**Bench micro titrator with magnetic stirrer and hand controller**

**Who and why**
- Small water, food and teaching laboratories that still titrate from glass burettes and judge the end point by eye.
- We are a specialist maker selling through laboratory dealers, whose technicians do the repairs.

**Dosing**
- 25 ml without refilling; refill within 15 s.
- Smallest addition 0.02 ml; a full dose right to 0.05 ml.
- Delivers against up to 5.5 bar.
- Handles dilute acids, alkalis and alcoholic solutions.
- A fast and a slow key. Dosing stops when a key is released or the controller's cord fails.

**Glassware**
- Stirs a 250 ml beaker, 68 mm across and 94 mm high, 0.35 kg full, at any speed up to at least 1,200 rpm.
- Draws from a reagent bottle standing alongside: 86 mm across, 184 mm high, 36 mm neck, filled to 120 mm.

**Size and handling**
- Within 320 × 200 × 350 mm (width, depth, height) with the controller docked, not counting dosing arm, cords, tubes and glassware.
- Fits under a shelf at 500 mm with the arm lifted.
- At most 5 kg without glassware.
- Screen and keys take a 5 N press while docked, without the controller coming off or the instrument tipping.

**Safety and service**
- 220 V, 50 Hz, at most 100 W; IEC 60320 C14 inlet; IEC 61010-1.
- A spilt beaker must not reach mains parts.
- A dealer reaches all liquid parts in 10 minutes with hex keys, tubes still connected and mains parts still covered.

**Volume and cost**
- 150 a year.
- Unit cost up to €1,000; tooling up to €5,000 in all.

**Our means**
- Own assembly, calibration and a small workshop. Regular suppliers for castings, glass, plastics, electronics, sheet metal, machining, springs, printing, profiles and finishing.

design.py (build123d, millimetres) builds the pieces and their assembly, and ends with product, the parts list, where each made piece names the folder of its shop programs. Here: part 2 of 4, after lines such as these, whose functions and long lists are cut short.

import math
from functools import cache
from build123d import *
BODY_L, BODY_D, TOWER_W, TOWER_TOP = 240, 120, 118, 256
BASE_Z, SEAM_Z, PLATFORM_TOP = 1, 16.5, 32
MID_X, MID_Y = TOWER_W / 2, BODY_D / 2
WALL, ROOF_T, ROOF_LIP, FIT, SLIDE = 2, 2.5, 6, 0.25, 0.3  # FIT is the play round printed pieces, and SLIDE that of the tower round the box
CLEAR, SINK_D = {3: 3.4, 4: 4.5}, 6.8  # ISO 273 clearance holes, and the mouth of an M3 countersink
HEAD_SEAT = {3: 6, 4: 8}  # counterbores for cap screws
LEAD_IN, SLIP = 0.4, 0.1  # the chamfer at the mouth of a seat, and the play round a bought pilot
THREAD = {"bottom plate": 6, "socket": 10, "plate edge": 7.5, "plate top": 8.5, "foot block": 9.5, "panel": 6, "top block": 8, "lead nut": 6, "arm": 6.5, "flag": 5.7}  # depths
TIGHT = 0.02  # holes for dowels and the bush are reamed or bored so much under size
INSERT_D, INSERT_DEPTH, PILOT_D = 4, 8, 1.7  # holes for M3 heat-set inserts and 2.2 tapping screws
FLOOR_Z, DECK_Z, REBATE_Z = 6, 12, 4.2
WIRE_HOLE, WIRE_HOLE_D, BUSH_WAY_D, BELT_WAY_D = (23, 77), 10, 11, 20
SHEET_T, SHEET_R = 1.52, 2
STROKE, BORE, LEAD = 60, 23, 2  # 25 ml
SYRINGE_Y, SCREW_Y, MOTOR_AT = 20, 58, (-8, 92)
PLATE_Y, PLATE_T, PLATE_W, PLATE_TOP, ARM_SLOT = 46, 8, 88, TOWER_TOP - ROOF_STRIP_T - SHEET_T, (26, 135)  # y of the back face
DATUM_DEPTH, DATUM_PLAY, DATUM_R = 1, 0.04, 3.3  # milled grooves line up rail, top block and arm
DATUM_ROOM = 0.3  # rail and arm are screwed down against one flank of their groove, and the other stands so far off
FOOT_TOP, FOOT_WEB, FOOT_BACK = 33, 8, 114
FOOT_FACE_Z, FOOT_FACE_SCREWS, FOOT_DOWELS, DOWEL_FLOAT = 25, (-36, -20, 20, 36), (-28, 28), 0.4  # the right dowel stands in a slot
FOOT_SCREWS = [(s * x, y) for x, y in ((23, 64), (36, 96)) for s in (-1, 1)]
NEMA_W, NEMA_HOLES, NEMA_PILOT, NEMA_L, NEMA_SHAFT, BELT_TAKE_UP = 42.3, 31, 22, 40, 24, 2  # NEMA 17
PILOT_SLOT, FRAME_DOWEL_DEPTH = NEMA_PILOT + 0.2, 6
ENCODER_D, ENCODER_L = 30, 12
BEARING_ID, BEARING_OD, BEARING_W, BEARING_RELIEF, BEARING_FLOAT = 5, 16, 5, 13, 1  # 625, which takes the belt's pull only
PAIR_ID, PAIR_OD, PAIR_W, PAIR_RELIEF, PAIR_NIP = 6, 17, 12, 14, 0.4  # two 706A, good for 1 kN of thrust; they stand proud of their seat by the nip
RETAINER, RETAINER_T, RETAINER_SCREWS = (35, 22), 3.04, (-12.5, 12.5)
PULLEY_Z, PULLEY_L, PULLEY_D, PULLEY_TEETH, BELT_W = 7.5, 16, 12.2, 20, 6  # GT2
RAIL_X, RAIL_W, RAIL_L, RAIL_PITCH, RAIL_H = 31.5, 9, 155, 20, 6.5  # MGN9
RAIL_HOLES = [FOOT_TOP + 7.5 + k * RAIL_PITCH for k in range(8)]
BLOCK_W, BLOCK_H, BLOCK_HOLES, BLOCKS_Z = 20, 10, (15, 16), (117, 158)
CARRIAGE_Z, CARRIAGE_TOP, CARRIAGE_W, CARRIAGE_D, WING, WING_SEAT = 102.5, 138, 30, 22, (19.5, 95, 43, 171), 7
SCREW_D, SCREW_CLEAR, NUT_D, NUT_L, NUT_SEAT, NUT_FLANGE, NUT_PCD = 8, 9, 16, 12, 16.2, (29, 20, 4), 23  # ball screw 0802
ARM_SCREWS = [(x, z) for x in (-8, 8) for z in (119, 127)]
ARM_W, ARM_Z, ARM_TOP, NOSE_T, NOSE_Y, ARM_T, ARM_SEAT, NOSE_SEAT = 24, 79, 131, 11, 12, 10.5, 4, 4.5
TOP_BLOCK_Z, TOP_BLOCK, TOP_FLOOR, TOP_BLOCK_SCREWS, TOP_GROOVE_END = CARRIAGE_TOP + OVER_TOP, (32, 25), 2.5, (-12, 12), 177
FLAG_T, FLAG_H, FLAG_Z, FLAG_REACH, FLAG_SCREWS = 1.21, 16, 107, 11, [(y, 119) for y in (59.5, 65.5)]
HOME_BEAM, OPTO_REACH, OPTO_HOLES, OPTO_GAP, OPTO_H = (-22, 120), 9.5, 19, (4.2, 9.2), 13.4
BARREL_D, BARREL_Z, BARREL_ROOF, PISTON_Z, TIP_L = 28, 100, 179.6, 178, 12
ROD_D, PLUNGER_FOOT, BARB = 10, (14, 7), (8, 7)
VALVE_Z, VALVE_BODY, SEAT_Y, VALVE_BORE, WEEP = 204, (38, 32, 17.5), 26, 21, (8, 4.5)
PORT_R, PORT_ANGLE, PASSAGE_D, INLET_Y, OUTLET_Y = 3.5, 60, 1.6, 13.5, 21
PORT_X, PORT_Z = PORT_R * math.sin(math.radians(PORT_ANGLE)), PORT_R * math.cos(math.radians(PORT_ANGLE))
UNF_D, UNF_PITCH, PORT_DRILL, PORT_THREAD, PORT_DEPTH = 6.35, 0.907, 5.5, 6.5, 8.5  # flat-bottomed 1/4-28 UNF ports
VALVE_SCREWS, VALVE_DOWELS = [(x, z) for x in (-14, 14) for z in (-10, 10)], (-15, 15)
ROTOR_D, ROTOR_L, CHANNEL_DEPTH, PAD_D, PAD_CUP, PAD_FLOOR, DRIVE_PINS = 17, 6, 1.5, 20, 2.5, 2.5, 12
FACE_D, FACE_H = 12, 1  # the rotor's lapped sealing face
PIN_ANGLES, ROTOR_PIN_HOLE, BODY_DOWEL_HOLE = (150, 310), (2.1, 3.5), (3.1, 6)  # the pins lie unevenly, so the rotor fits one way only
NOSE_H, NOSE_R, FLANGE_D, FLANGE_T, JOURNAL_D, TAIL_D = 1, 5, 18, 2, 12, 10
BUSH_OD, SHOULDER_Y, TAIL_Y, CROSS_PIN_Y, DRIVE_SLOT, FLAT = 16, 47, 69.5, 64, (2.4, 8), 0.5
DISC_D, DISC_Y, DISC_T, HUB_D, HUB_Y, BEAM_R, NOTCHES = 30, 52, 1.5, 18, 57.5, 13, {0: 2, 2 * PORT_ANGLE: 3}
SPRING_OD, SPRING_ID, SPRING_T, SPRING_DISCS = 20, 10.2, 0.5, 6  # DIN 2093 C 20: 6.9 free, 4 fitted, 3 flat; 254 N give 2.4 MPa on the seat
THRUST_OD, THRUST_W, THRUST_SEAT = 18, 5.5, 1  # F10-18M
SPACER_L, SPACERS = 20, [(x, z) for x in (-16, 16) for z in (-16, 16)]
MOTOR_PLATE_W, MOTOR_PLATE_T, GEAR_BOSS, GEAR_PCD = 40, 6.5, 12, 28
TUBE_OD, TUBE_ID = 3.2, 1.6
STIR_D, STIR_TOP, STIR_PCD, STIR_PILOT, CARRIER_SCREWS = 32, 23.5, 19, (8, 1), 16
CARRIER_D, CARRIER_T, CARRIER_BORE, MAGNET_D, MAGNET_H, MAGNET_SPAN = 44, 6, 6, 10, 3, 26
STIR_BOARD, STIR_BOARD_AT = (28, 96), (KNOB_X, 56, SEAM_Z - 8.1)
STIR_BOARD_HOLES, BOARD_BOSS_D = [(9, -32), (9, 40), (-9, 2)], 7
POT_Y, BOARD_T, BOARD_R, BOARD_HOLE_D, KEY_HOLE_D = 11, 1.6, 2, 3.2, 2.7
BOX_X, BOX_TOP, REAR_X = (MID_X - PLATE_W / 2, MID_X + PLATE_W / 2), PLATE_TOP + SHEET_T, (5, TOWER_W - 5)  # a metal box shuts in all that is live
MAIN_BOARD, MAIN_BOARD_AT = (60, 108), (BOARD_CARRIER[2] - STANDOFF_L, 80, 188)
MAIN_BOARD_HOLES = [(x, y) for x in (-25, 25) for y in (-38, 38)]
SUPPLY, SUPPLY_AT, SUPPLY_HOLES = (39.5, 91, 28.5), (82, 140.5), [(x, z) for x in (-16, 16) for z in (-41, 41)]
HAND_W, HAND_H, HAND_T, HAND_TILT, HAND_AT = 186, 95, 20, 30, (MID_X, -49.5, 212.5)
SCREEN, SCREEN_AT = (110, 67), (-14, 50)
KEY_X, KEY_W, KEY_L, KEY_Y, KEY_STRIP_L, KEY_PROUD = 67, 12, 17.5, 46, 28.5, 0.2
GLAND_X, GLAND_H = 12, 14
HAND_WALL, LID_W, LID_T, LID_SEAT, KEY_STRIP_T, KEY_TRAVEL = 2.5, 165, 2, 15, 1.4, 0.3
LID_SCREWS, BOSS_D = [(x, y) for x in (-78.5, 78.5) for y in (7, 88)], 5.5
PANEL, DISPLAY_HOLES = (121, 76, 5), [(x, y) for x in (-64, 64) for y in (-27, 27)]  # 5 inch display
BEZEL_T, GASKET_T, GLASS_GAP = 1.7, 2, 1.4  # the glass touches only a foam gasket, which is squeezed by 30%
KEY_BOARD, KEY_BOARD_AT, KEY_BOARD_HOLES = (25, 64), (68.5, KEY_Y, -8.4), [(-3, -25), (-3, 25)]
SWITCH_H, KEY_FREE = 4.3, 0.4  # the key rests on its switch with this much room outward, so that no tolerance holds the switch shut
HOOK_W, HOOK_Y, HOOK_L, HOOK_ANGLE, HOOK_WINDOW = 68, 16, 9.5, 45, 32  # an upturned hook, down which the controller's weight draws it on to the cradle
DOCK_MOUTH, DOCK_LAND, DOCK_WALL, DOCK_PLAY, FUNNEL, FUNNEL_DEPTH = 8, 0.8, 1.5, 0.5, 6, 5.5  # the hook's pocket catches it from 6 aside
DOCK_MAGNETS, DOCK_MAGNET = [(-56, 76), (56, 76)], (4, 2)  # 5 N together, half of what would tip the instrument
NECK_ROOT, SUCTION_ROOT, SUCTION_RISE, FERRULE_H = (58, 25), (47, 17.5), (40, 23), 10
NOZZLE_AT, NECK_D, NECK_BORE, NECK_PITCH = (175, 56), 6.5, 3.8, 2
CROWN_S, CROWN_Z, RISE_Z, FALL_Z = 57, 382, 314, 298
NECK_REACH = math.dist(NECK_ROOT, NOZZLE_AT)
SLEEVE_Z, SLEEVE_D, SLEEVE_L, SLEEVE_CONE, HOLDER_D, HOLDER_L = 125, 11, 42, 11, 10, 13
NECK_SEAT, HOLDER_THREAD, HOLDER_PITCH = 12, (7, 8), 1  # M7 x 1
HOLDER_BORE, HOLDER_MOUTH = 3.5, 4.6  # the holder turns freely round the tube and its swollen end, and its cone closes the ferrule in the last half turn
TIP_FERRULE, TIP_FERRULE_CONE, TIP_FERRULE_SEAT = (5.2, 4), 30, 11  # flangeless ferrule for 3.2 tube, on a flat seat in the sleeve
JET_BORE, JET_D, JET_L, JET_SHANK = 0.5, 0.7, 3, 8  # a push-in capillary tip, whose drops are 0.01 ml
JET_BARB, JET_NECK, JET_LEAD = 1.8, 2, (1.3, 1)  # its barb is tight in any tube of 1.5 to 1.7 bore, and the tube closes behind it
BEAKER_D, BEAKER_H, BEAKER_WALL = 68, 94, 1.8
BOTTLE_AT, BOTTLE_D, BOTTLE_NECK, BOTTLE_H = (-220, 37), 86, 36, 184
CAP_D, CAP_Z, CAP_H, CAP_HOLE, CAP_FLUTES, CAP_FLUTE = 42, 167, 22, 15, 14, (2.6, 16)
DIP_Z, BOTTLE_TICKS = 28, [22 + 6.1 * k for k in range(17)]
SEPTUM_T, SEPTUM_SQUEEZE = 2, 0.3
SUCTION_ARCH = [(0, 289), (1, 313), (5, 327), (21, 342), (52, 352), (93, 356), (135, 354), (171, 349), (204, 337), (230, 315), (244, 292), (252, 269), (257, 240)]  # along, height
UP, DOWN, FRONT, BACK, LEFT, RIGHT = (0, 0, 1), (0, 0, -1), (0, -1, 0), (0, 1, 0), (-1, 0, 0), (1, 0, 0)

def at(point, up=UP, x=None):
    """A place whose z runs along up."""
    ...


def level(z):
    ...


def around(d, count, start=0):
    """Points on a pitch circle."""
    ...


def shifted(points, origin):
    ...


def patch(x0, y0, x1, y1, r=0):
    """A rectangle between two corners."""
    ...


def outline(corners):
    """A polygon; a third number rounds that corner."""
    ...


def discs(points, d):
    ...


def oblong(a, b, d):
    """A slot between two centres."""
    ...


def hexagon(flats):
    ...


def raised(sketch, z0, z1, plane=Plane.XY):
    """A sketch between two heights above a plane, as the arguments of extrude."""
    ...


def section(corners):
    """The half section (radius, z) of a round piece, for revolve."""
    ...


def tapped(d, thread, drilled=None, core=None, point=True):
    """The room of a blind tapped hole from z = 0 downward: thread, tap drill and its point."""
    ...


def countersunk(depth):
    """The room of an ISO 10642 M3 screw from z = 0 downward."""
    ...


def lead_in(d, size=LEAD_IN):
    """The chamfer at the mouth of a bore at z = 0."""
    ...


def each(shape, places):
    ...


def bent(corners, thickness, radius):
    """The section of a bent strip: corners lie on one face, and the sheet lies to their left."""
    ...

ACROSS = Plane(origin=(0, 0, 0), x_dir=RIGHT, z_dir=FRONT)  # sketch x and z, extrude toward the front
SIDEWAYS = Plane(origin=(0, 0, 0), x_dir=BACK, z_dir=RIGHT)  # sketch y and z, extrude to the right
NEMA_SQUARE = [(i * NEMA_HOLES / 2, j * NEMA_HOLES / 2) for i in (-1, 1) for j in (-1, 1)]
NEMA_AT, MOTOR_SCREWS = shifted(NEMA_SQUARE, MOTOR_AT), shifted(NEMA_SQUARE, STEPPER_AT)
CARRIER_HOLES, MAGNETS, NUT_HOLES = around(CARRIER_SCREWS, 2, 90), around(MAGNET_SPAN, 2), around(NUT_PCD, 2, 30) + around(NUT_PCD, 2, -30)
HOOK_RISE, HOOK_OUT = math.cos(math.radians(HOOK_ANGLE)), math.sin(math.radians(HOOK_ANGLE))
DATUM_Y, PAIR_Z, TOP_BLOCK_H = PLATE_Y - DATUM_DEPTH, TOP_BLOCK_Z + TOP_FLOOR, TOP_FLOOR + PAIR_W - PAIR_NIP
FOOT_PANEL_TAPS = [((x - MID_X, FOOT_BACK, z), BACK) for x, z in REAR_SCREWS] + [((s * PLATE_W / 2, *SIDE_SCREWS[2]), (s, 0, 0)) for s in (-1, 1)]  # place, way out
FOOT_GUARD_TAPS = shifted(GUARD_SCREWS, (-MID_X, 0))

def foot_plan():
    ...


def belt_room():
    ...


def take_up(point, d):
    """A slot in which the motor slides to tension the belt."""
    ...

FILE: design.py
def make_foot_block():
    web = FOOT_TOP - FOOT_WEB
    with BuildPart() as part:
        extrude(**raised(foot_plan(), SEAM_Z, FOOT_TOP))
        extrude(**raised(belt_room(), SEAM_Z, web), mode=Mode.SUBTRACT)
        for point, d in [(MOTOR_AT, PILOT_SLOT), *((p, CLEAR[3]) for p in NEMA_AT)]:
            extrude(**raised(take_up(point, d), web, FOOT_TOP), mode=Mode.SUBTRACT)
        with Locations((0, SCREW_Y, FOOT_TOP)):
            CounterBoreHole(BEARING_RELIEF / 2, BEARING_OD / 2, BEARING_W + BEARING_FLOAT, FOOT_WEB)
            add(lead_in(BEARING_OD), mode=Mode.SUBTRACT)
        extrude(**raised(discs([(WIRE_HOLE[0] - MID_X, WIRE_HOLE[1])], BUSH_WAY_D), SEAM_Z, FOOT_TOP), mode=Mode.SUBTRACT)
        add(each(tapped(4, THREAD["foot block"]), [at((*p, SEAM_Z), DOWN) for p in FOOT_SCREWS] + [at((x, PLATE_Y, FOOT_FACE_Z), FRONT) for x in FOOT_FACE_SCREWS]), mode=Mode.SUBTRACT)
        add(each(tapped(3 - TIGHT, FRAME_DOWEL_DEPTH, FRAME_DOWEL_DEPTH + 1, 2.8), [at((x, PLATE_Y, FOOT_FACE_Z), FRONT) for x in FOOT_DOWELS]), mode=Mode.SUBTRACT)
        add(each(tapped(3, THREAD["panel"]), [at(*tap) for tap in FOOT_PANEL_TAPS] + [at((*p, FOOT_TOP)) for p in FOOT_GUARD_TAPS]), mode=Mode.SUBTRACT)
    return part.part


def retainer_plan():
    w, d = RETAINER[0] / 2, RETAINER[1] / 2
    return patch(-w, -d, w, d, 6) - discs([(0, 0)], PAIR_RELIEF)


def make_retainer():
    with BuildPart() as part:
        extrude(retainer_plan(), RETAINER_T, dir=UP)
        add(each(countersunk(RETAINER_T), [at((x, 0, RETAINER_T)) for x in RETAINER_SCREWS]), mode=Mode.SUBTRACT)
    return part.part


PULLEY_SPACER = [(BEARING_ID / 2 + 0.1, 0), (4, 0), (4, FOOT_TOP - BEARING_W - PULLEY_Z - PULLEY_L), (BEARING_ID / 2 + 0.1, FOOT_TOP - BEARING_W - PULLEY_Z - PULLEY_L)]


def make_pulley_spacer():
    with BuildPart() as part:
        revolve(section(PULLEY_SPACER), Axis.Z)
    return part.part


def top_block_plan():
    w, y = TOP_BLOCK[0] / 2, DATUM_Y - SCREW_Y
    return outline([(-w, y), (w, y), (w, y + TOP_BLOCK[1], 8), (-w, y + TOP_BLOCK[1], 8)])


def make_top_block():
    with BuildPart() as part:
        extrude(top_block_plan(), TOP_BLOCK_H, dir=UP)
        with Locations((0, 0, TOP_BLOCK_H)):
            CounterBoreHole(PAIR_RELIEF / 2, PAIR_OD / 2, TOP_BLOCK_H - TOP_FLOOR, TOP_BLOCK_H)
            add(lead_in(PAIR_OD), mode=Mode.SUBTRACT)
        places = [at((x, DATUM_Y - SCREW_Y, TOP_BLOCK_H / 2), FRONT) for x in TOP_BLOCK_SCREWS] + [at((x, 0, TOP_BLOCK_H)) for x in RETAINER_SCREWS]
        add(each(tapped(3, THREAD["top block"]), places), mode=Mode.SUBTRACT)
    return part.part


CARRIAGE_Y = (SCREW_Y - CARRIAGE_D / 2, SCREW_Y + CARRIAGE_D / 2)
ARM_Y, WING_Y = CARRIAGE_Y[0] + DATUM_DEPTH, DATUM_Y + BLOCK_H
BLOCK_TAPS = [(i * BLOCK_HOLES[0] / 2, j * BLOCK_HOLES[1] / 2) for i in (-1, 1) for j in (-1, 1)]
WING_HOLES = [p for z in BLOCKS_Z for p in shifted(BLOCK_TAPS, (RAIL_X, z))]


def carriage_plan():
    """Over x and z: the body round the nut, and the long wing for the rail's blocks."""
    w, (x0, z0, x1, z1) = CARRIAGE_W / 2, WING
    return outline([(-w, CARRIAGE_Z), (x0, CARRIAGE_Z, DATUM_R), (x0, z0), (x1, z0), (x1, z1), (x0, z1), (x0, CARRIAGE_TOP, DATUM_R), (-w, CARRIAGE_TOP)])


def block_bed():
    """The wing's face, whose shoulder lies against the sides of both blocks."""
    return patch(RAIL_X - BLOCK_W / 2, WING[1] - 5, WING[2] + 5, WING[3] + 5, DATUM_R)


def arm_groove():
    """The arm lies against the flank toward the rail."""
    return patch(-ARM_W / 2 - DATUM_ROOM, CARRIAGE_Z - 5, ARM_W / 2, CARRIAGE_TOP + 5, DATUM_R)


def make_carriage():
    front, back = CARRIAGE_Y
    with BuildPart() as part:
        extrude(**raised(carriage_plan(), -back, -front, ACROSS))
        extrude(**raised(block_bed(), -WING_Y, -front, ACROSS), mode=Mode.SUBTRACT)
        extrude(**raised(arm_groove(), -ARM_Y, -front, ACROSS), mode=Mode.SUBTRACT)
        with Locations(at((0, SCREW_Y, CARRIAGE_Z), DOWN)):
            CounterBoreHole(SCREW_CLEAR / 2, NUT_SEAT / 2, NUT_L + 0.5, CARRIAGE_TOP - CARRIAGE_Z)
            add(lead_in(NUT_SEAT), mode=Mode.SUBTRACT)
        with Locations(*[at((x, back, z), BACK) for x, z in WING_HOLES]):
            CounterBoreHole(CLEAR[3] / 2, HEAD_SEAT[3] / 2, WING_SEAT, back - WING_Y)
        add(each(tapped(3, THREAD["lead nut"]), [at((x, SCREW_Y + y, CARRIAGE_Z), DOWN) for x, y in NUT_HOLES]), mode=Mode.SUBTRACT)
        add(each(tapped(3, THREAD["arm"]), [at((x, ARM_Y, z), FRONT) for x, z in ARM_SCREWS]), mode=Mode.SUBTRACT)
        add(each(tapped(3, THREAD["flag"], THREAD["flag"] + 1.3), [at((-CARRIAGE_W / 2, *p), LEFT) for p in FLAG_SCREWS]), mode=Mode.SUBTRACT)
    return part.part


def arm_plan():
    heel = PLATE_Y - 1
    return outline([(NOSE_Y, ARM_Z, 2), (heel, ARM_Z, 2), (heel, CARRIAGE_Z - 5, 5), (ARM_Y, CARRIAGE_Z), (ARM_Y, ARM_TOP), (ARM_Y - ARM_T, ARM_TOP, 2), (ARM_Y - ARM_T, ARM_Z + NOSE_T, 5), (NOSE_Y, ARM_Z + NOSE_T, 1)])


def make_plunger_arm():
    with BuildPart() as part:
        extrude(**raised(arm_plan(), -ARM_W / 2, ARM_W / 2, SIDEWAYS))
        with Locations(*[at((x, ARM_Y - ARM_T, z), FRONT) for x, z in ARM_SCREWS]):
            CounterBoreHole(CLEAR[3] / 2, HEAD_SEAT[3] / 2, ARM_SEAT, ARM_T)
        with Locations(at((0, SYRINGE_Y, ARM_Z), DOWN)):
            CounterBoreHole(CLEAR[4] / 2, HEAD_SEAT[4] / 2, NOSE_SEAT, NOSE_T)
    return part.part


BLADE_Y = PLATE_Y + sum(OPTO_GAP) / 2 + FLAG_T / 2
FLAG_CORNERS = [(-CARRIAGE_W / 2 - FLAG_REACH, BLADE_Y - FLAG_T), (-CARRIAGE_W / 2, BLADE_Y - FLAG_T), (-CARRIAGE_W / 2, CARRIAGE_Y[1])]


def make_home_flag():
    with BuildPart() as part:
        extrude(**raised(bent(FLAG_CORNERS, FLAG_T, FLAG_T), FLAG_Z, FLAG_Z + FLAG_H))
        extrude(**raised(discs(FLAG_SCREWS, CLEAR[3]), -CARRIAGE_W / 2 - FLAG_T, -CARRIAGE_W / 2, SIDEWAYS), mode=Mode.SUBTRACT)
    return part.part


# ================================================================ valve
PORTS = [(0, 0), (-PORT_X, PORT_Z), (PORT_X, PORT_Z)]  # syringe, inlet, outlet on the seat
PORT_LEVELS, HOUSING_T = [SEAT_Y - y for y in (SYRINGE_Y, INLET_Y, OUTLET_Y)], PLATE_Y - PLATE_T - SEAT_Y
VALVE_PINS = [(x, 0) for x in VALVE_DOWELS]


def valve_plan():
    return patch(-VALVE_BODY[0] / 2, -VALVE_BODY[1] / 2, VALVE_BODY[0] / 2, VALVE_BODY[1] / 2, 3)


def make_valve_body():
    """y is up; z runs to the front from the seat, which is the whole back face, so that it can be lapped."""
    top = VALVE_BODY[1] / 2
    with BuildPart() as part:
        extrude(valve_plan(), VALVE_BODY[2], dir=UP)
        extrude(**raised(discs(VALVE_SCREWS, CLEAR[3]), 0, VALVE_BODY[2]), mode=Mode.SUBTRACT)
        extrude(**raised(discs(VALVE_PINS, BODY_DOWEL_HOLE[0]), 0, BODY_DOWEL_HOLE[1]), mode=Mode.SUBTRACT)
        for (x, y), z, way in zip(PORTS, PORT_LEVELS, (-1, 1, 1)):
            mouth = at((x, way * top, z), (0, way, 0))
            extrude(**raised(discs([(x, y)], PASSAGE_D), 0, z), mode=Mode.SUBTRACT)
            add(mouth * tapped(UNF_D, PORT_THREAD, PORT_DEPTH, PORT_DRILL, point=False), mode=Mode.SUBTRACT)
            extrude(**raised(discs([(0, 0)], PASSAGE_D), way * y - top - PASSAGE_D / 2 - 0.1, 0, Plane(mouth)), mode=Mode.SUBTRACT)
    return part.part


def weep_notch():
    return oblong((0, 0), (0, -VALVE_BODY[1] / 2), WEEP[0])


def make_valve_housing():
    """z runs from the pump plate to the seat; what passes the rotor drips out of the notch, before it reaches pad and bush."""
    with BuildPart() as part:
        extrude(valve_plan(), HOUSING_T, dir=UP)
        extrude(**raised(discs([(0, 0)], VALVE_BORE) + discs(VALVE_SCREWS, CLEAR[3]) + discs(VALVE_PINS, BODY_DOWEL_HOLE[0]), 0, HOUSING_T), mode=Mode.SUBTRACT)
        add(at((0, 0, 0), DOWN) * lead_in(VALVE_BORE), mode=Mode.SUBTRACT)
        extrude(**raised(weep_notch(), HOUSING_T - WEEP[1], HOUSING_T), mode=Mode.SUBTRACT)
    return part.part


def clock(r, angle):
    """A point so many degrees clockwise from the top, for pieces whose z runs rearward and whose y points down."""
    return (r * math.sin(math.radians(angle)), -r * math.cos(math.radians(angle)))


PIN_AT = [clock(DRIVE_PINS / 2, angle) for angle in PIN_ANGLES]


def rotor_channel():
    return oblong((0, 0), clock(PORT_R, PORT_ANGLE), PASSAGE_D)


ROTOR = [(0, 0), (FACE_D / 2, 0), (FACE_D / 2, FACE_H), (ROTOR_D / 2 - 0.05, FACE_H), (ROTOR_D / 2 - 0.05, ROTOR_L - 0.4), (ROTOR_D / 2 - 0.45, ROTOR_L), (0, ROTOR_L)]


def make_valve_rotor():
    with BuildPart() as part:
        revolve(section(ROTOR), Axis.Z)
        extrude(**raised(rotor_channel(), 0, CHANNEL_DEPTH), mode=Mode.SUBTRACT)
        extrude(**raised(discs(PIN_AT, ROTOR_PIN_HOLE[0]), ROTOR_L - ROTOR_PIN_HOLE[1], ROTOR_L), mode=Mode.SUBTRACT)
    return part.part


PAD = [(0, 0), (ROTOR_D / 2, 0), (ROTOR_D / 2, 0.3 - PAD_CUP), (ROTOR_D / 2 + 0.3, -PAD_CUP), (PAD_D / 2, -PAD_CUP), (PAD_D / 2, PAD_FLOOR), (0, PAD_FLOOR)]


def make_pressure_pad():
    with BuildPart() as part:
        revolve(section(PAD), Axis.Z)
        extrude(**raised(discs(PIN_AT, 2 - TIGHT), 0, PAD_FLOOR), mode=Mode.SUBTRACT)
    return part.part


SHAFT_Y = SEAT_Y + ROTOR_L + PAD_FLOOR
NOSE_FOOT = math.sqrt(NOSE_R**2 - (NOSE_R - NOSE_H) ** 2)
JOURNAL_R, TAIL_R, SHAFT_L, SHOULDER = JOURNAL_D / 2 - 0.025, TAIL_D / 2 - 0.015, TAIL_Y - SHAFT_Y, SHOULDER_Y - SHAFT_Y
SHAFT = [(NOSE_FOOT, NOSE_H), (FLANGE_D / 2, NOSE_H), (FLANGE_D / 2, NOSE_H + FLANGE_T), (JOURNAL_R, NOSE_H + FLANGE_T), (JOURNAL_R, SHOULDER - 0.3), (JOURNAL_R - 0.3, SHOULDER),
         (TAIL_R, SHOULDER), (TAIL_R, SHAFT_L - 0.4), (TAIL_R - 0.4, SHAFT_L), (0, SHAFT_L)]
SHAFT_BORE, SHAFT_PIN_HOLE, SET_SCREW_Y = (6.1, 13), (2.2, 3.3), (SHOULDER_Y + DISC_Y) / 2


def drive_slot():
    width, depth = DRIVE_SLOT
    return oblong((0, SHAFT_L - depth + width / 2), (0, SHAFT_L + width), width)


def shaft_flat():
    return patch(-TAIL_D, SET_SCREW_Y - SHAFT_Y - 2, TAIL_D, SET_SCREW_Y - SHAFT_Y + 2)


def make_valve_shaft():
    with BuildPart() as part:
        with BuildSketch(Plane.XZ):
            with BuildLine():
                RadiusArc((0, 0), SHAFT[0], -NOSE_R)
                Polyline(*SHAFT, (0, 0))
            make_face()
        revolve(axis=Axis.Z)
        extrude(**raised(discs([(0, 0)], SHAFT_BORE[0]), SHAFT_L - SHAFT_BORE[1], SHAFT_L), mode=Mode.SUBTRACT)
        extrude(**raised(drive_slot(), -TAIL_D, TAIL_D, SIDEWAYS), mode=Mode.SUBTRACT)
        extrude(**raised(discs(PIN_AT, SHAFT_PIN_HOLE[0]), 0, SHAFT_PIN_HOLE[1]), mode=Mode.SUBTRACT)
        extrude(**raised(shaft_flat(), TAIL_R - FLAT, TAIL_D, SIDEWAYS), mode=Mode.SUBTRACT)
    return part.part


DISC_L = HUB_Y - SHOULDER_Y
DISC = [(TAIL_D / 2 + 0.3, 0), (HUB_D / 2, 0), (HUB_D / 2, DISC_Y - SHOULDER_Y), (DISC_D / 2, DISC_Y - SHOULDER_Y), (DISC_D / 2, DISC_Y + DISC_T - SHOULDER_Y),
        (HUB_D / 2, DISC_Y + DISC_T - SHOULDER_Y), (HUB_D / 2, DISC_L), (TAIL_D / 2, DISC_L), (TAIL_D / 2, 0.3)]


def notch(angle, width):
    return oblong(clock(BEAM_R - 0.5, angle), clock(DISC_D / 2 + 2, angle), width)


def make_index_disc():
    with BuildPart() as part:
        revolve(section(DISC), Axis.Z)
        for angle, width in NOTCHES.items():
            extrude(**raised(notch(angle, width), 0, DISC_L), mode=Mode.SUBTRACT)
        extrude(**raised(discs([(0, SET_SCREW_Y - SHOULDER_Y)], 3), 0, HUB_D / 2, SIDEWAYS), mode=Mode.SUBTRACT)
    return part.part


MOTOR_PLATE_Y = PLATE_Y + SPACER_L
THRUST_Y = MOTOR_PLATE_Y + THRUST_SEAT - THRUST_W
GEAR_HOLES = around(GEAR_PCD, 4)


def motor_plate_plan():
    return patch(-MOTOR_PLATE_W / 2, -MOTOR_PLATE_W / 2, MOTOR_PLATE_W / 2, MOTOR_PLATE_W / 2, 4)


def make_valve_motor_plate():
    """z runs from the motor's face to the front."""
    with BuildPart() as part:
        extrude(motor_plate_plan(), MOTOR_PLATE_T, dir=UP)
        with Locations((0, 0, MOTOR_PLATE_T)):
            CounterBoreHole((GEAR_BOSS + SLIP) / 2, (THRUST_OD + SLIP) / 2, THRUST_SEAT)
        extrude(**raised(discs(SPACERS, CLEAR[3]), 0, MOTOR_PLATE_T), mode=Mode.SUBTRACT)
        add(each(countersunk(MOTOR_PLATE_T), [at((*p, MOTOR_PLATE_T)) for p in GEAR_HOLES]), mode=Mode.SUBTRACT)
    return part.part


# ================================================================ nozzle
SLEEVE = [(HOLDER_THREAD[0] / 2, 0), (SLEEVE_D / 2 - 0.2, 0), (SLEEVE_D / 2, 0.2), (SLEEVE_D / 2, SLEEVE_L - SLEEVE_CONE), (NECK_D / 2 + 0.5, SLEEVE_L), (NECK_D / 2 + 0.05, SLEEVE_L),
          (NECK_D / 2 + 0.05, SLEEVE_L - NECK_SEAT), (2, SLEEVE_L - NECK_SEAT), (2, TIP_FERRULE_SEAT), (3, TIP_FERRULE_SEAT), (3, HOLDER_THREAD[1] + 1), (HOLDER_THREAD[0] / 2, HOLDER_THREAD[1] + 1)]
HOLDER_END, CONE_SLOPE = HOLDER_L + HOLDER_THREAD[1], math.tan(math.radians(TIP_FERRULE_CONE))
HOLDER = [(HOLDER_BORE / 2, 0), (HOLDER_D / 2 - 0.4, 0), (HOLDER_D / 2, 0.4), (HOLDER_D / 2, HOLDER_L), (2.8, HOLDER_L), (2.8, HOLDER_L + 2), (HOLDER_THREAD[0] / 2, HOLDER_L + 2),
          (HOLDER_THREAD[0] / 2, HOLDER_END - 0.8), (HOLDER_THREAD[0] / 2 - 0.8, HOLDER_END), (HOLDER_MOUTH / 2, HOLDER_END), (HOLDER_BORE / 2, HOLDER_END - (HOLDER_MOUTH - HOLDER_BORE) / 2 / CONE_SLOPE)]


def make_nozzle_sleeve():
    with BuildPart() as part:
        revolve(section(SLEEVE), Axis.Z)
    return part.part


def make_tip_holder():
    with BuildPart() as part:
        revolve(section(HOLDER), Axis.Z)
    return part.part


def septum_plan():
    return discs([(0, 0)], BOTTLE_NECK - 1) - discs([(0, 0)], TUBE_OD - 0.2) - discs([(5, 0)], 2)  # the small hole vents the bottle


def make_septum():
    with BuildPart() as part:
        extrude(septum_plan(), SEPTUM_T, dir=UP)
    return part.part


# ================================================================ controller
KEYS = [KEY_Y + s * KEY_L / 2 for s in (1, -1)]
KEY_STRIPS = [KEY_Y + s * (KEY_L + KEY_STRIP_L / 2) for s in (1, -1)]
KEY_BACK = KEY_BOARD_AT[2] + SWITCH_H
KEY_SCREWS = [(KEY_BOARD_AT[0] - x, KEY_BOARD_AT[1] + y) for x, y in KEY_BOARD_HOLES]
DISPLAY_Z = -BEZEL_T - GLASS_GAP - PANEL[2]
UP_THE_FACE = Plane(origin=(0, 0, 0), x_dir=RIGHT, z_dir=BACK)  # sketch x and depth, extrude along y


def about_screen(size, grow, r):
    (x, y), w, h = SCREEN_AT, size[0] / 2 + grow, size[1] / 2 + grow
    return patch(x - w, y - h, x + w, y + h, r)


def screen_window(grow):
    return about_screen(SCREEN, grow, 2 + grow)

def make_controller_front():
    ends = HAND_W / 2 - HAND_T / 2
    with BuildPart() as part:
        extrude(**raised(oblong((-ends, HAND_T / 2), (ends, HAND_T / 2), HAND_T), 0, HAND_H, UP_THE_FACE))
        fillet(part.edges().group_by(Axis.Y)[0] + part.edges().group_by(Axis.Y)[-1], 0.8)
        extrude(**raised(oblong((-ends, HAND_T / 2), (ends, HAND_T / 2), HAND_T - 2 * HAND_WALL), HAND_WALL, HAND_H - HAND_WALL, UP_THE_FACE), mode=Mode.SUBTRACT)
        extrude(**raised(patch(-LID_W / 2, HAND_WALL, LID_W / 2, HAND_H - HAND_WALL, 2), -HAND_T, HAND_WALL - HAND_T + 0.5), mode=Mode.SUBTRACT)
        # screen window with its bevel
        extrude(**raised(screen_window(-0.4), -HAND_WALL, 0), mode=Mode.SUBTRACT)
        loft([level(-0.8) * screen_window(-0.4), screen_window(0.4)], mode=Mode.SUBTRACT)
        extrude(**raised(about_screen(PANEL, FIT, 1), -HAND_WALL, -BEZEL_T), mode=Mode.SUBTRACT)
        extrude(**raised(discs(shifted(DISPLAY_HOLES, SCREEN_AT), BOSS_D), DISPLAY_Z, -HAND_WALL))
        extrude(**raised(discs(shifted(DISPLAY_HOLES, SCREEN_AT), PILOT_D), DISPLAY_Z, -1.5), mode=Mode.SUBTRACT)
        # key strip
        left, right = KEY_X - KEY_W / 2, KEY_X + KEY_W / 2
        extrude(**raised(patch(left - 0.15, -1, right + 0.15, KEY_STRIPS[0] + KEY_STRIP_L / 2 + 0.15, 0.6), KEY_PROUD - KEY_STRIP_T, 0), mode=Mode.SUBTRACT)
        extrude(**raised(patch(left - 0.15, KEY_Y - KEY_L, right + 0.15, KEY_Y + KEY_L), -HAND_WALL, 0), mode=Mode.SUBTRACT)
        extrude(**raised(discs(KEY_SCREWS, BOSS_D), KEY_BOARD_AT[2], -HAND_WALL))
        extrude(**raised(discs(KEY_SCREWS, PILOT_D), KEY_BOARD_AT[2], -HAND_WALL + 0.2), mode=Mode.SUBTRACT)
        # posts for the back, and the gland's hole
        extrude(**raised(discs(LID_SCREWS, BOSS_D), -LID_SEAT, -HAND_WALL))
        extrude(**raised(discs(LID_SCREWS, PILOT_D), -LID_SEAT, 7 - LID_SEAT), mode=Mode.SUBTRACT)
        extrude(**raised(discs([(GLAND_X, HAND_T / 2)], 10.3), HAND_H - HAND_WALL, HAND_H, UP_THE_FACE), mode=Mode.SUBTRACT)
    return part.part


def gasket_plan():
    return about_screen(PANEL, -FIT, 1) - screen_window(0.4)


def make_display_gasket():
    with BuildPart() as part:
        extrude(gasket_plan(), GASKET_T, dir=UP)
    return part.part


LID_HEAD_Z, DOCK_DEPTH = -LID_SEAT - 2, HOOK_L * HOOK_OUT + DOCK_PLAY


def hook_face(depth):
    """The y of the hook's upper face, so deep in the controller's back."""
    return HOOK_Y + (SHEET_T + depth * HOOK_RISE) / HOOK_OUT


def dock_room(profile, wall=0):
    """The hook's pocket, or the hump round it: a profile over y and depth, with a funnel at each side."""
    half, deep = HOOK_W / 2 + DOCK_PLAY + wall, DOCK_DEPTH + wall
    side = [(half + FUNNEL, 0), (half + FUNNEL, wall + DOCK_LAND), (half, FUNNEL_DEPTH + wall), (half, deep)]
    with BuildPart(mode=Mode.PRIVATE) as part:
        extrude(**raised(outline([(y, depth - HAND_T) for y, depth in profile]), -half - FUNNEL, half + FUNNEL, SIDEWAYS))
        extrude(**raised(outline([(s * x, HAND_T - depth) for s in (1, -1) for x, depth in side[::s]]), 0, HAND_H, UP_THE_FACE), mode=Mode.INTERSECT)
    return part.part


def make_controller_back():
    with BuildPart() as part:
        plan = patch(FIT - LID_W / 2, HAND_WALL + FIT, LID_W / 2 - FIT, HAND_H - HAND_WALL - FIT, 2)
        extrude(**raised(plan, -HAND_T, LID_T - HAND_T))
        extrude(**raised(discs(LID_SCREWS, 7.4), LID_T - HAND_T, -LID_SEAT))
        extrude(**raised(discs(LID_SCREWS, 2.5), -HAND_T, -LID_SEAT), mode=Mode.SUBTRACT)
        extrude(**raised(discs(LID_SCREWS, 4.8), -HAND_T, LID_HEAD_Z), mode=Mode.SUBTRACT)
        d, h = DOCK_MAGNET
        extrude(**raised(discs(DOCK_MAGNETS, d + 4), LID_T - HAND_T, h + 1.5 - HAND_T))
        extrude(**raised(discs(DOCK_MAGNETS, d + FIT), -HAND_T, h - HAND_T), mode=Mode.SUBTRACT)
        # pocket for the cradle's hook: its upper wall is undercut and lies on the hook, and a ramp below leads the hook in
        ramp, top, thick = lambda depth: DOCK_MOUTH + depth * HOOK_RISE / HOOK_OUT, hook_face(DOCK_DEPTH), DOCK_DEPTH + DOCK_WALL
        add(dock_room([(ramp(LID_T) - DOCK_WALL / HOOK_OUT, LID_T), (top + DOCK_WALL, LID_T), (top + DOCK_WALL, thick), (ramp(thick) - DOCK_WALL / HOOK_OUT, thick)], DOCK_WALL))
        add(dock_room([(ramp(0), 0), (hook_face(DOCK_LAND), 0), (hook_face(DOCK_LAND), DOCK_LAND), (top, DOCK_DEPTH), (ramp(DOCK_DEPTH), DOCK_DEPTH)]), mode=Mode.SUBTRACT)
    return part.part


def make_key_strip():
    with BuildPart() as part:
        extrude(**raised(patch(-KEY_W / 2, 0.1 - KEY_STRIP_L / 2, KEY_W / 2, KEY_STRIP_L / 2 - 0.1, 0.6), KEY_PROUD - KEY_STRIP_T, KEY_PROUD))
    return part.part


def make_key():
    w, l = KEY_W / 2 - 0.15, KEY_L / 2 - FIT
    with BuildPart() as part:
        extrude(**raised(patch(-w, -l, w, l, 0.5), KEY_BACK, KEY_PROUD + KEY_TRAVEL))
        chamfer(part.edges().group_by(Axis.Z)[-1], 0.3)
        extrude(**raised(patch(-w - 1.8, -l, w + 1.8, l, 0.5), KEY_BACK, -HAND_WALL - KEY_FREE))
    return part.part


# ================================================================ circuit boards
def board_plan(size, holes, d):
    return patch(-size[0] / 2, -size[1] / 2, size[0] / 2, size[1] / 2, BOARD_R) - discs(holes, d)


def make_main_board():
    with BuildPart() as part:
        extrude(board_plan(MAIN_BOARD, MAIN_BOARD_HOLES, BOARD_HOLE_D), BOARD_T, dir=UP)
    return part.part


def make_stirrer_board():
    with BuildPart() as part:
        extrude(board_plan(STIR_BOARD, STIR_BOARD_HOLES, BOARD_HOLE_D), BOARD_T, dir=UP)
    return part.part


def make_key_board():
    with BuildPart() as part:
        extrude(board_plan(KEY_BOARD, KEY_BOARD_HOLES, KEY_HOLE_D), BOARD_T, dir=UP)
    return part.part


# ================================================================ bought: fasteners
def turned(corners):
    with BuildPart() as part:
        revolve(section(corners), Axis.Z)
    return part.part


def ring(bore, outside, z0, z1):
    return turned([(bore / 2, z0), (outside / 2, z0), (outside / 2, z1), (bore / 2, z1)])


@cache
def make_screw(kind, d, length):
    """ISO 4762 cap, ISO 7380 button, ISO 10642 countersunk and ISO 4026 set screws."""
    r = d / 2
    head, key, top, deep = {
        "cap": ([(r, 0), (0.75 * d + 0.5, 0), (0.75 * d + 0.5, 0.9 * d), (0.75 * d + 0.25, d), (0, d)], {3: 2.5, 4: 3}[d], d, 0.55 * d),
        "button": ([(r, 0), (0.95 * d, 0), (0.95 * d, 0.25), (0.75 * d, 0.38 * d), (0.42 * d, 0.55 * d), (0, 0.55 * d)], 2, 0.55 * d, 1.1),
        "countersunk": ([(r, -0.62 * d), (1.12 * d, 0), (0, 0)], 2, 0, 1.3),
        "set": ([(r, 0), (0, 0)], 1.5, 0, 1.5)}[kind]
    with BuildPart() as part:
        revolve(section([(0, -length), (0.77 * r, -length), (r, 0.12 * d - length), *head]), Axis.Z)
        extrude(**raised(hexagon(key), top - deep, top), mode=Mode.SUBTRACT)
    return part.part


def make_tapping_screw():
    with BuildPart() as part:
        revolve(section([(0, -6.5), (0.3, -6.5), (1.1, -4.7), (1.1, 0), (2.1, 0), (2.1, 1.1), (1.4, 1.8), (0, 1.8)]), Axis.Z)
        extrude(**raised(patch(-1.1, -0.25, 1.1, 0.25) + patch(-0.25, -1.1, 0.25, 1.1), 0.8, 1.8), mode=Mode.SUBTRACT)
    return part.part


def make_nut(d, flats, height):
    with BuildPart() as part:
        extrude(hexagon(flats) - discs([(0, 0)], d), height, dir=UP)
        revolve(section([(0, 0), (flats / 2, 0), (flats * 0.6, flats * 0.07), (flats * 0.6, height - flats * 0.07), (flats / 2, height), (0, height)]), Axis.Z, mode=Mode.INTERSECT)
    return part.part


def make_toothed_washer(bore, outside, thickness):
    with BuildPart() as part:
        extrude(discs([(0, 0)], outside) - discs([(0, 0)], bore) - discs(around(outside, 8), outside / 6), thickness, dir=UP)
    return part.part


def make_dowel(d, length):
    return turned([(0, 0), (d / 2 - 0.2, 0), (d / 2, 0.2), (d / 2, length - 0.2), (d / 2 - 0.2, length), (0, length)])


def make_spacer():
    with BuildPart() as part:
        extrude(hexagon(5.5), SPACER_L, dir=UP)
        extrude(**raised(discs([(0, 0)], 3), -6, 0))
        extrude(**raised(discs([(0, 0)], 3), SPACER_L - 8, SPACER_L), mode=Mode.SUBTRACT)
    return part.part


# ================================================================ bought: drives
def make_stepper():
    w = NEMA_W / 2
    with BuildPart() as part:
        for z0, z1, cut in ((0, 9, 4), (9, NEMA_L - 10, 6), (NEMA_L - 10, NEMA_L, 4)):
            extrude(**raised(outline([(s * a, s * b) for s in (1, -1) for a, b in ((w, cut - w), (w, w - cut), (w - cut, w), (cut - w, w))]), z0, z1))
        extrude(**raised(discs([(0, 0)], NEMA_PILOT), -2, 0))
        extrude(**raised(discs([(0, 0)], ENCODER_D), NEMA_L, NEMA_L + ENCODER_L))
        revolve(section([(0, -2), (2.55, -2), (2.55, 7.9), (13, 7.9), (13, NEMA_L - 7.9), (2.55, NEMA_L - 7.9), (2.55, NEMA_L - 2), (0, NEMA_L - 2)]), Axis.Z, mode=Mode.SUBTRACT)
        extrude(**raised(discs(NEMA_SQUARE, 3), 0, 5), mode=Mode.SUBTRACT)
    return part.part


def make_stepper_rotor():
    with BuildPart() as part:
        revolve(section([(0, -NEMA_SHAFT), (2.5, -NEMA_SHAFT), (2.5, 8), (12.8, 8), (12.8, NEMA_L - 8), (2.5, NEMA_L - 8), (2.5, NEMA_L - 3), (0, NEMA_L - 3)]), Axis.Z)
        extrude(**raised(patch(2, -3, 3, 3), -NEMA_SHAFT, -9), mode=Mode.SUBTRACT)
    return part.part


SET_SCREW_Z, BELT_Z = 3.7, 8.2  # on the pulley


def make_pulley():
    with BuildPart() as part:
        revolve(section([(2.5, 0), (8, 0), (8, 7.6), (PULLEY_D / 2, 7.6), (PULLEY_D / 2, 14.8), (8, 14.8), (8, PULLEY_L), (2.5, PULLEY_L)]), Axis.Z)
        extrude(**raised(discs(around(PULLEY_D - 0.3, PULLEY_TEETH), 1.15), 7.6, 14.8), mode=Mode.SUBTRACT)
        extrude(**raised(discs([(0, SET_SCREW_Z)], 3), 0, 8, SIDEWAYS), mode=Mode.SUBTRACT)
    return part.part


def make_belt():
    with BuildPart() as part:
        extrude(oblong((0, SCREW_Y), MOTOR_AT, PULLEY_D + 1.3) - oblong((0, SCREW_Y), MOTOR_AT, PULLEY_D), BELT_W, dir=UP)
    return part.part


SCREW_END, SCREW_TOP = PULLEY_Z - 2.5, PAIR_Z + PAIR_W + 4


def make_lead_screw():
    low, r, high = BEARING_ID / 2, SCREW_D / 2, PAIR_ID / 2
    with BuildPart() as part:
        revolve(section([(0, SCREW_END), (low, SCREW_END), (low, FOOT_TOP), (r, FOOT_TOP), (r, PAIR_Z), (high, PAIR_Z), (high, SCREW_TOP - 0.4), (high - 0.4, SCREW_TOP), (0, SCREW_TOP)]), Axis.Z)
        extrude(**raised(patch(2, -3, 3, 3), PULLEY_Z + 1.5, PULLEY_Z + 6), mode=Mode.SUBTRACT)
    return part.part


def make_lead_nut():
    (d, flats, t), r, bore = NUT_FLANGE, NUT_D / 2, SCREW_D / 2 + 0.05
    with BuildPart() as part:
        revolve(section([(bore, -t), (d / 2, -t), (d / 2, 0), (r, 0), (r, NUT_L - 0.4), (r - 0.4, NUT_L), (bore, NUT_L)]), Axis.Z)
        extrude(**raised(patch(-d, -flats / 2, d, flats / 2) - discs(NUT_HOLES, CLEAR[3]), -t, NUT_L), mode=Mode.INTERSECT)
    return part.part


def make_outer_ring(bore, outside, width):
    """The outer ring of a ball bearing, with its shields."""
    land, lip = outside / 2 - 1.5, bore / 2 + 1.8
    return turned([(lip, 0.3), (land, 0.3), (land, 0), (outside / 2, 0), (outside / 2, width), (land, width), (land, width - 0.3), (lip, width - 0.3)])


def make_valve_spring():
    """Disc springs in series, as one stack."""
    pitch, inner, outer = (THRUST_Y - HUB_Y) / SPRING_DISCS, SPRING_ID / 2, SPRING_OD / 2
    gap, pairs = pitch - SPRING_T, [2 * pitch * k for k in range(SPRING_DISCS // 2)]
    outside = [p for z in pairs for p in ((inner + 0.5, z), (outer, z + gap), (outer, z + 2 * pitch - gap))]
    inside = [p for z in pairs for p in ((inner, z + SPRING_T), (outer - 0.5, z + pitch), (inner, z + 2 * pitch - SPRING_T))]
    return turned([(inner, 0), *outside, (inner + 0.5, THRUST_Y - HUB_Y), (inner, THRUST_Y - HUB_Y), *inside[::-1]])


def rail_section(play=0):
    w = RAIL_W / 2 + play
    side = [(w, 0), (w, 3.5 - play), (w - 1, 4.3 - play), (w - 1, 4.5 + play), (w, 5.3 + play), (w, RAIL_H + play)]
    return outline(side + [(-x, y) for x, y in side[::-1]])


def make_rail():
    with BuildPart() as part:
        extrude(rail_section(), RAIL_L, dir=UP)
        extrude(**raised(discs([(0, z - FOOT_TOP) for z in RAIL_HOLES], 4), -RAIL_H, 0, ACROSS), mode=Mode.SUBTRACT)
    return part.part


def make_rail_block():
    with BuildPart() as part:
        extrude(**raised(patch(-BLOCK_W / 2, 2, BLOCK_W / 2, BLOCK_H), -15, 15))
        extrude(**raised(patch(-9.7, 2.2, 9.7, BLOCK_H - 0.4), -20, 20))
        extrude(**raised(rail_section(0.03), -20, 20), mode=Mode.SUBTRACT)
        extrude(**raised(discs(BLOCK_TAPS, 3), -BLOCK_H, 4 - BLOCK_H, ACROSS), mode=Mode.SUBTRACT)
    return part.part


def make_opto():
    """Slotted optical switch: the beam runs along z, the fork opens toward +x, and the moulded-in lead leaves at the top."""
    with BuildPart() as part:
        extrude(**raised(patch(-OPTO_REACH - 3.5, -3.2, 2, 3.2), 0, OPTO_H))
        extrude(**raised(patch(-6.5, -4, 3, 4), *OPTO_GAP), mode=Mode.SUBTRACT)
        extrude(**raised(oblong((-OPTO_REACH, -OPTO_HOLES / 2), (-OPTO_REACH, OPTO_HOLES / 2), 6.9), 0, 3))
        extrude(**raised(discs([(-OPTO_REACH, s * OPTO_HOLES / 2) for s in (-1, 1)], 3.2), 0, 3), mode=Mode.SUBTRACT)
    return part.part


GEAR_Y, GEAR_L = MOTOR_PLATE_Y + MOTOR_PLATE_T, 32


def make_valve_motor():
    with BuildPart() as part:
        revolve(section([(3.05, -2.5), (GEAR_BOSS / 2, -2.5), (GEAR_BOSS / 2, 0), (18.5, 0), (18.5, 17), (17.5, 17), (17.5, GEAR_L, 1), (0, GEAR_L), (0, 8.1), (8.1, 8.1), (8.1, 4.9), (3.05, 4.9)]), Axis.Z)
        extrude(**raised(discs(GEAR_HOLES, 3), 0, 5), mode=Mode.SUBTRACT)
    return part.part


def make_valve_motor_shaft():
    with BuildPart() as part:
        revolve(section([(0, -15), (2.6, -15), (3, -14.6), (3, 5), (8, 5), (8, 8), (0, 8)]), Axis.Z)
        extrude(**raised(discs([(0, CROSS_PIN_Y - GEAR_Y)], 2), -4, 4, SIDEWAYS), mode=Mode.SUBTRACT)
    return part.part


STIR_H = STIR_TOP - FLOOR_Z


def make_stirrer_motor():
    with BuildPart() as part:
        d, h = STIR_PILOT
        revolve(section([(0, -h), (d / 2, -h), (d / 2, 0), (STIR_D / 2, 0), (STIR_D / 2, 5), (5, 5), (5, 6), (13, 6), (13, 12), (2.05, 12), (2.05, 2.9), (3.1, 2.9), (3.1, 0.9), (0, 0.9)]), Axis.Z)
        extrude(**raised(discs(around(STIR_PCD, 3, 90), 3), 0, 4.2), mode=Mode.SUBTRACT)
    return part.part


def make_stirrer_rotor():
    r = CARRIER_BORE / 2 - 0.02
    with BuildPart() as part:
        revolve(section([(0, 1), (3, 1), (3, 2.8), (2, 2.8), (2, 12.5), (13.4, 12.5), (13.4, 5.5), (STIR_D / 2, 5.5), (STIR_D / 2, STIR_H), (r, STIR_H), (r, STIR_H + 2.6), (r - 0.4, STIR_H + 3), (0, STIR_H + 3)]), Axis.Z)
        extrude(**raised(discs(CARRIER_HOLES, 3), STIR_H - 4.2, STIR_H), mode=Mode.SUBTRACT)
    return part.part


# ================================================================ bought: wet parts
VALVE_BOTTOM, VALVE_TOP = VALVE_Z - VALVE_BODY[1] / 2, VALVE_Z + VALVE_BODY[1] / 2
WASHER_T, CAP_SKIRT, CAP_CLEAR = 0.8, 10, 0.8  # the nose bottoms on its washer, with the cap's shoulder clear of the valve
LINER_T, LINER_STEM, NOSE_D, NOSE_END = 2, 3.6, 5.2, VALVE_BOTTOM + PORT_DEPTH - WASHER_T  # PTFE keeps the titrant off the steel cap


def make_syringe_barrel():
    return turned([(BORE / 2 + 0.6, BARREL_Z), (BARREL_D / 2, BARREL_Z), (BARREL_D / 2, BARREL_ROOF + 4), (BORE / 2, BARREL_ROOF + 4), (BORE / 2, BARREL_Z + 1.5)])


def make_syringe_cap():
    r, neck, roof = BARREL_D / 2, VALVE_BOTTOM - CAP_CLEAR, BARREL_ROOF + LINER_T
    return turned([(LINER_STEM / 2, roof), (BORE / 2, roof), (BORE / 2, BARREL_ROOF + 4), (r, BARREL_ROOF + 4), (r, VALVE_BOTTOM - CAP_SKIRT), (r + 1, VALVE_BOTTOM - CAP_SKIRT), (r + 1, neck - 1), (r, neck),
                   (UNF_D / 2, neck), (UNF_D / 2, NOSE_END - 2.5), (NOSE_D / 2, NOSE_END - 2.5), (NOSE_D / 2, NOSE_END - 1), (LINER_STEM / 2, NOSE_END - 1)])


def make_syringe_liner():
    roof = BARREL_ROOF + LINER_T
    return turned([(PASSAGE_D / 2, BARREL_ROOF), (BORE / 2, BARREL_ROOF), (BORE / 2, roof), (LINER_STEM / 2, roof), (LINER_STEM / 2, NOSE_END - 1), (NOSE_D / 2, NOSE_END - 1), (NOSE_D / 2, NOSE_END), (PASSAGE_D / 2, NOSE_END)])


def make_dosing_tip():
    neck, barb, (end, lead) = TUBE_ID / 2, JET_BARB / 2, JET_LEAD
    return turned([(JET_BORE / 2, -JET_L), (JET_D / 2, -JET_L), (JET_D / 2 + 0.2, -0.8), (TUBE_OD / 2, -0.5), (TUBE_OD / 2, 0), (neck, 0), (neck, JET_NECK), (barb, JET_NECK),
                   (barb, JET_SHANK - lead), (end / 2, JET_SHANK), (JET_BORE / 2, JET_SHANK)])


PLUNGER_L = PISTON_Z - TIP_L - ARM_Z - NOSE_T
LIP_RELIEF, LIPS = 0.5, [(3, 5), (7, 9)]  # three sealing lands with two reliefs between them


def make_plunger():
    (foot, h), (barb, length) = PLUNGER_FOOT, BARB
    with BuildPart() as part:
        revolve(section([(0, 0), (foot / 2 - 0.5, 0), (foot / 2, 0.5), (foot / 2, h - 2), (ROD_D / 2, h), (ROD_D / 2, PLUNGER_L), (barb / 2, PLUNGER_L), (barb / 2, PLUNGER_L + length), (0, PLUNGER_L + length)]), Axis.Z)
        add(at((0, 0, 0), DOWN) * tapped(4, 8), mode=Mode.SUBTRACT)
    return part.part


def make_piston_tip():
    r = BORE / 2
    reliefs = [p for a, b in LIPS for p in ((r, a), (r - LIP_RELIEF, a), (r - LIP_RELIEF, b), (r, b))]
    return turned([(0, BARB[1]), (BARB[0] / 2, BARB[1]), (BARB[0] / 2, 0), (r - 0.5, 0), (r, 1), *reliefs, (r, TIP_L - 1), (r - 0.5, TIP_L), (0, TIP_L)])


def make_fitting():
    """Flangeless 1/4-28 fitting with its ferrule; z = 0 is the port's bottom."""
    with BuildPart() as part:
        revolve(section([(TUBE_OD / 2, 0), (2.6, 0), (2.6, 3), (UNF_D / 2, 3), (UNF_D / 2, 9), (4.3, 9), (4.3, 15), (TUBE_OD / 2, 15)]), Axis.Z)
        extrude(**raised(discs(around(9, 12), 1.2), 9, 15), mode=Mode.SUBTRACT)
    return part.part


def make_tip_ferrule():
    """z = 0 is the sleeve's lower end; it is drawn closed on the tube."""
    (d, length), seat = TIP_FERRULE, TIP_FERRULE_SEAT
    nose = HOLDER_MOUTH / 2 - (HOLDER_THREAD[1] - seat + length) * CONE_SLOPE
    return turned([(TUBE_OD / 2, seat - length), (nose, seat - length), (d / 2, seat - length + (d / 2 - nose) / CONE_SLOPE), (d / 2, seat), (TUBE_OD / 2, seat)])


PORT_BOTTOM, TOP_PORTS = VALVE_TOP - PORT_DEPTH, [(MID_X - PORT_X, INLET_Y), (MID_X + PORT_X, OUTLET_Y)]


def hose(path):
    with BuildPart() as part:
        with BuildSketch(Plane(path @ 0, z_dir=path % 0)):
            Circle(TUBE_OD / 2)
            Circle(TUBE_ID / 2, mode=Mode.SUBTRACT)
        sweep(path=path)
    return part.part


def port_to_roof(port, root, roof, top):
    """A tube's way from a valve port, over to its hole in the roof and straight up."""
    free = PORT_BOTTOM + 15
    return [Line((*port, PORT_BOTTOM), (*port, free)), Bezier((*port, free), (*port, free + 9), (*root, roof - 9), (*root, roof)), Line((*root, roof), (*root, top))]


def make_suction_tube():
    (x0, y0), (x1, y1), span, out = SUCTION_RISE, BOTTLE_AT, math.dist(SUCTION_RISE, BOTTLE_AT), TOWER_TOP + 2
    arch = [(x0 + (x1 - x0) * s / span, y0 + (y1 - y0) * s / span, z) for s, z in SUCTION_ARCH]
    with BuildLine() as path:
        port_to_roof(TOP_PORTS[0], SUCTION_ROOT, BOX_TOP - 2, out)
        Bezier((*SUCTION_ROOT, out), (*SUCTION_ROOT, out + 10), (x0, y0, arch[0][2] - 10), arch[0])
        Spline(*arch, (x1, y1, CAP_Z + CAP_H), tangents=(UP, DOWN), tangent_scalars=(1, 1))
        Line((x1, y1, CAP_Z + CAP_H), (x1, y1, DIP_Z))
    return hose(path.wire())


def make_delivery_tube():
    with BuildLine() as path:
        port_to_roof(TOP_PORTS[1], NECK_ROOT, TOWER_TOP - 8, RISE_Z)
    return hose(path.wire())


def neck_path(bow, end=SLEEVE_Z + SLEEVE_L - NECK_SEAT):
    """The gooseneck's centre line in its own plane: the straight riser, or the bow from there to the nozzle."""
    with BuildLine(Plane.XZ, mode=Mode.PRIVATE) as path:
        if bow:
            EllipticalCenterArc((CROWN_S, RISE_Z), CROWN_S, CROWN_Z - RISE_Z, start_angle=180, arc_size=-90)
            EllipticalCenterArc((CROWN_S, FALL_Z), NECK_REACH - CROWN_S, CROWN_Z - FALL_Z, start_angle=90, arc_size=-90)
            Line((NECK_REACH, FALL_Z), (NECK_REACH, end))
        else:
            Line((0, TOWER_TOP + 2), (0, RISE_Z))
    return path.wire()


def make_gooseneck(bow):
    path = neck_path(bow)
    count = 2 * round(path.length / NECK_PITCH)
    planes = [Plane(path @ (k / count), x_dir=BACK, z_dir=path % (k / count)) for k in range(count + 1)]
    with BuildPart() as part:
        loft([plane * discs([(0, 0)], NECK_D - 0.3 * (k % 2)) for k, plane in enumerate(planes)], ruled=True, clean=False)
        sweep(planes[0] * discs([(0, 0)], NECK_BORE), path, mode=Mode.SUBTRACT, clean=False)
    return part.part


def make_delivery_bow():
    return hose(neck_path(True, SLEEVE_Z - HOLDER_L))


def make_gooseneck_stud():
    r = NECK_D / 2 + 0.03
    return turned([(NECK_BORE / 2 + 0.8, -8), (4, -8), (4, 0), (6, 0), (6, 2), (4.5, 2), (4.5, FERRULE_H), (r, FERRULE_H), (r, 2), (NECK_BORE / 2, 2), (NECK_BORE / 2, -5)])


def make_beaker():
    r, h, w = BEAKER_D / 2, BEAKER_H, BEAKER_WALL
    lip = lambda z, half, reach: level(z) * outline([(-half, 6 - r), (-half, 2 - r), (0, -reach, 1.5), (half, 2 - r), (half, 6 - r)])
    with BuildPart() as part:
        revolve(section([(0, 0), (r, 0, 6), (r, h - 5, 8), (r + 4, h - 1), (r + 4, h), (0, h)]), Axis.Z)
        loft([lip(h - 22, 4, r - 0.5), lip(h - 7, 11, r + 12), lip(h, 14, r + 13)], ruled=True)
        revolve(section([(0, w), (r - w, w, 4.5), (r - w, h - 4.5, 9), (r + 2.6, h), (0, h)]), Axis.Z, mode=Mode.SUBTRACT)
        loft([lip(h - 20, 3, r - 1.5), lip(h - 6, 9, r + 9.5), lip(h + 1, 12, r + 10.5)], ruled=True, mode=Mode.SUBTRACT)
        extrude(**raised(outline([(-r - 1, h), (-r - 14, h), (-r - 14, h - 7)]), -16, 16, SIDEWAYS), mode=Mode.SUBTRACT)
        for k in range(4):
            revolve(section([(r - 0.3, 17.6 + 15 * k), (r + 1, 17.6 + 15 * k), (r + 1, 18.4 + 15 * k), (r - 0.3, 18.4 + 15 * k)]), Axis.Z, 25, mode=Mode.SUBTRACT)
        extrude(**raised(patch(r - 0.3, -0.6, r + 1, 0.2), 17.6, 63.4), mode=Mode.SUBTRACT)
    return part.part


def make_stir_bar():
    return turned([(0, -12.5), (3.5, -12.5, 3.4), (3.5, 12.5, 3.4), (0, 12.5)])


def make_bottle():
    r, n, h = BOTTLE_D / 2, BOTTLE_NECK / 2, BOTTLE_H
    with BuildPart() as part:
        revolve(section([(0, 0), (r - 6, 0, 3), (r - 6, 6), (r, 15, 25), (r, 122, 14), (r - 4, 129), (r - 4.5, 134, 8), (n, 162, 8), (n, h), (n - 3, h), (n - 3, 161), (r - 7.5, 132), (r - 3, 120), (r - 3, 18), (r - 10, 4), (0, 4)]), Axis.Z)
        for k, z in enumerate(BOTTLE_TICKS):
            revolve(section([(r - 0.3, z - 0.4), (r + 1, z - 0.4), (r + 1, z + 0.4), (r - 0.3, z + 0.4)]), Axis.Z, 6 if k % 2 else 11, mode=Mode.SUBTRACT)
        extrude(**raised(patch(r - 0.3, -0.6, r + 1, 0.2), BOTTLE_TICKS[0] - 0.4, BOTTLE_TICKS[-1] + 0.4), mode=Mode.SUBTRACT)
    return part.part


def make_bottle_cap():
    r, roof = CAP_D / 2, BOTTLE_H + SEPTUM_T - SEPTUM_SQUEEZE - CAP_Z
    width, length = CAP_FLUTE
    flute = turned([(0, 0), (width / 2, 0), (width / 2, length, width / 2 - 0.1), (0, length)])
    with BuildPart() as part:
        revolve(section([(BOTTLE_NECK / 2, 0), (r, 0), (r, CAP_H - 2, 1), (r - 2, CAP_H, 1), (CAP_HOLE / 2, CAP_H), (CAP_HOLE / 2, roof), (BOTTLE_NECK / 2, roof)]), Axis.Z)
        add(each(flute, [Rot(0, 0, 360 * k / CAP_FLUTES) * Pos(r + 0.5, 0, 0) for k in range(CAP_FLUTES)]), mode=Mode.SUBTRACT)
    return part.part


# ================================================================ bought: electrics
def make_supply():
    w, l, h = SUPPLY
    with BuildPart() as part:
        extrude(patch(-w / 2, -l / 2, w / 2, l / 2, 2), 4, dir=UP)
        extrude(patch(-w / 2, 11 - l / 2, w / 2, l / 2 - 11, 1), h, dir=UP)
        extrude(patch(-13, -l / 2, 13, l / 2), 14, dir=UP)
        extrude(discs(SUPPLY_HOLES, 3.5), 4, dir=UP, mode=Mode.SUBTRACT)
    return part.part
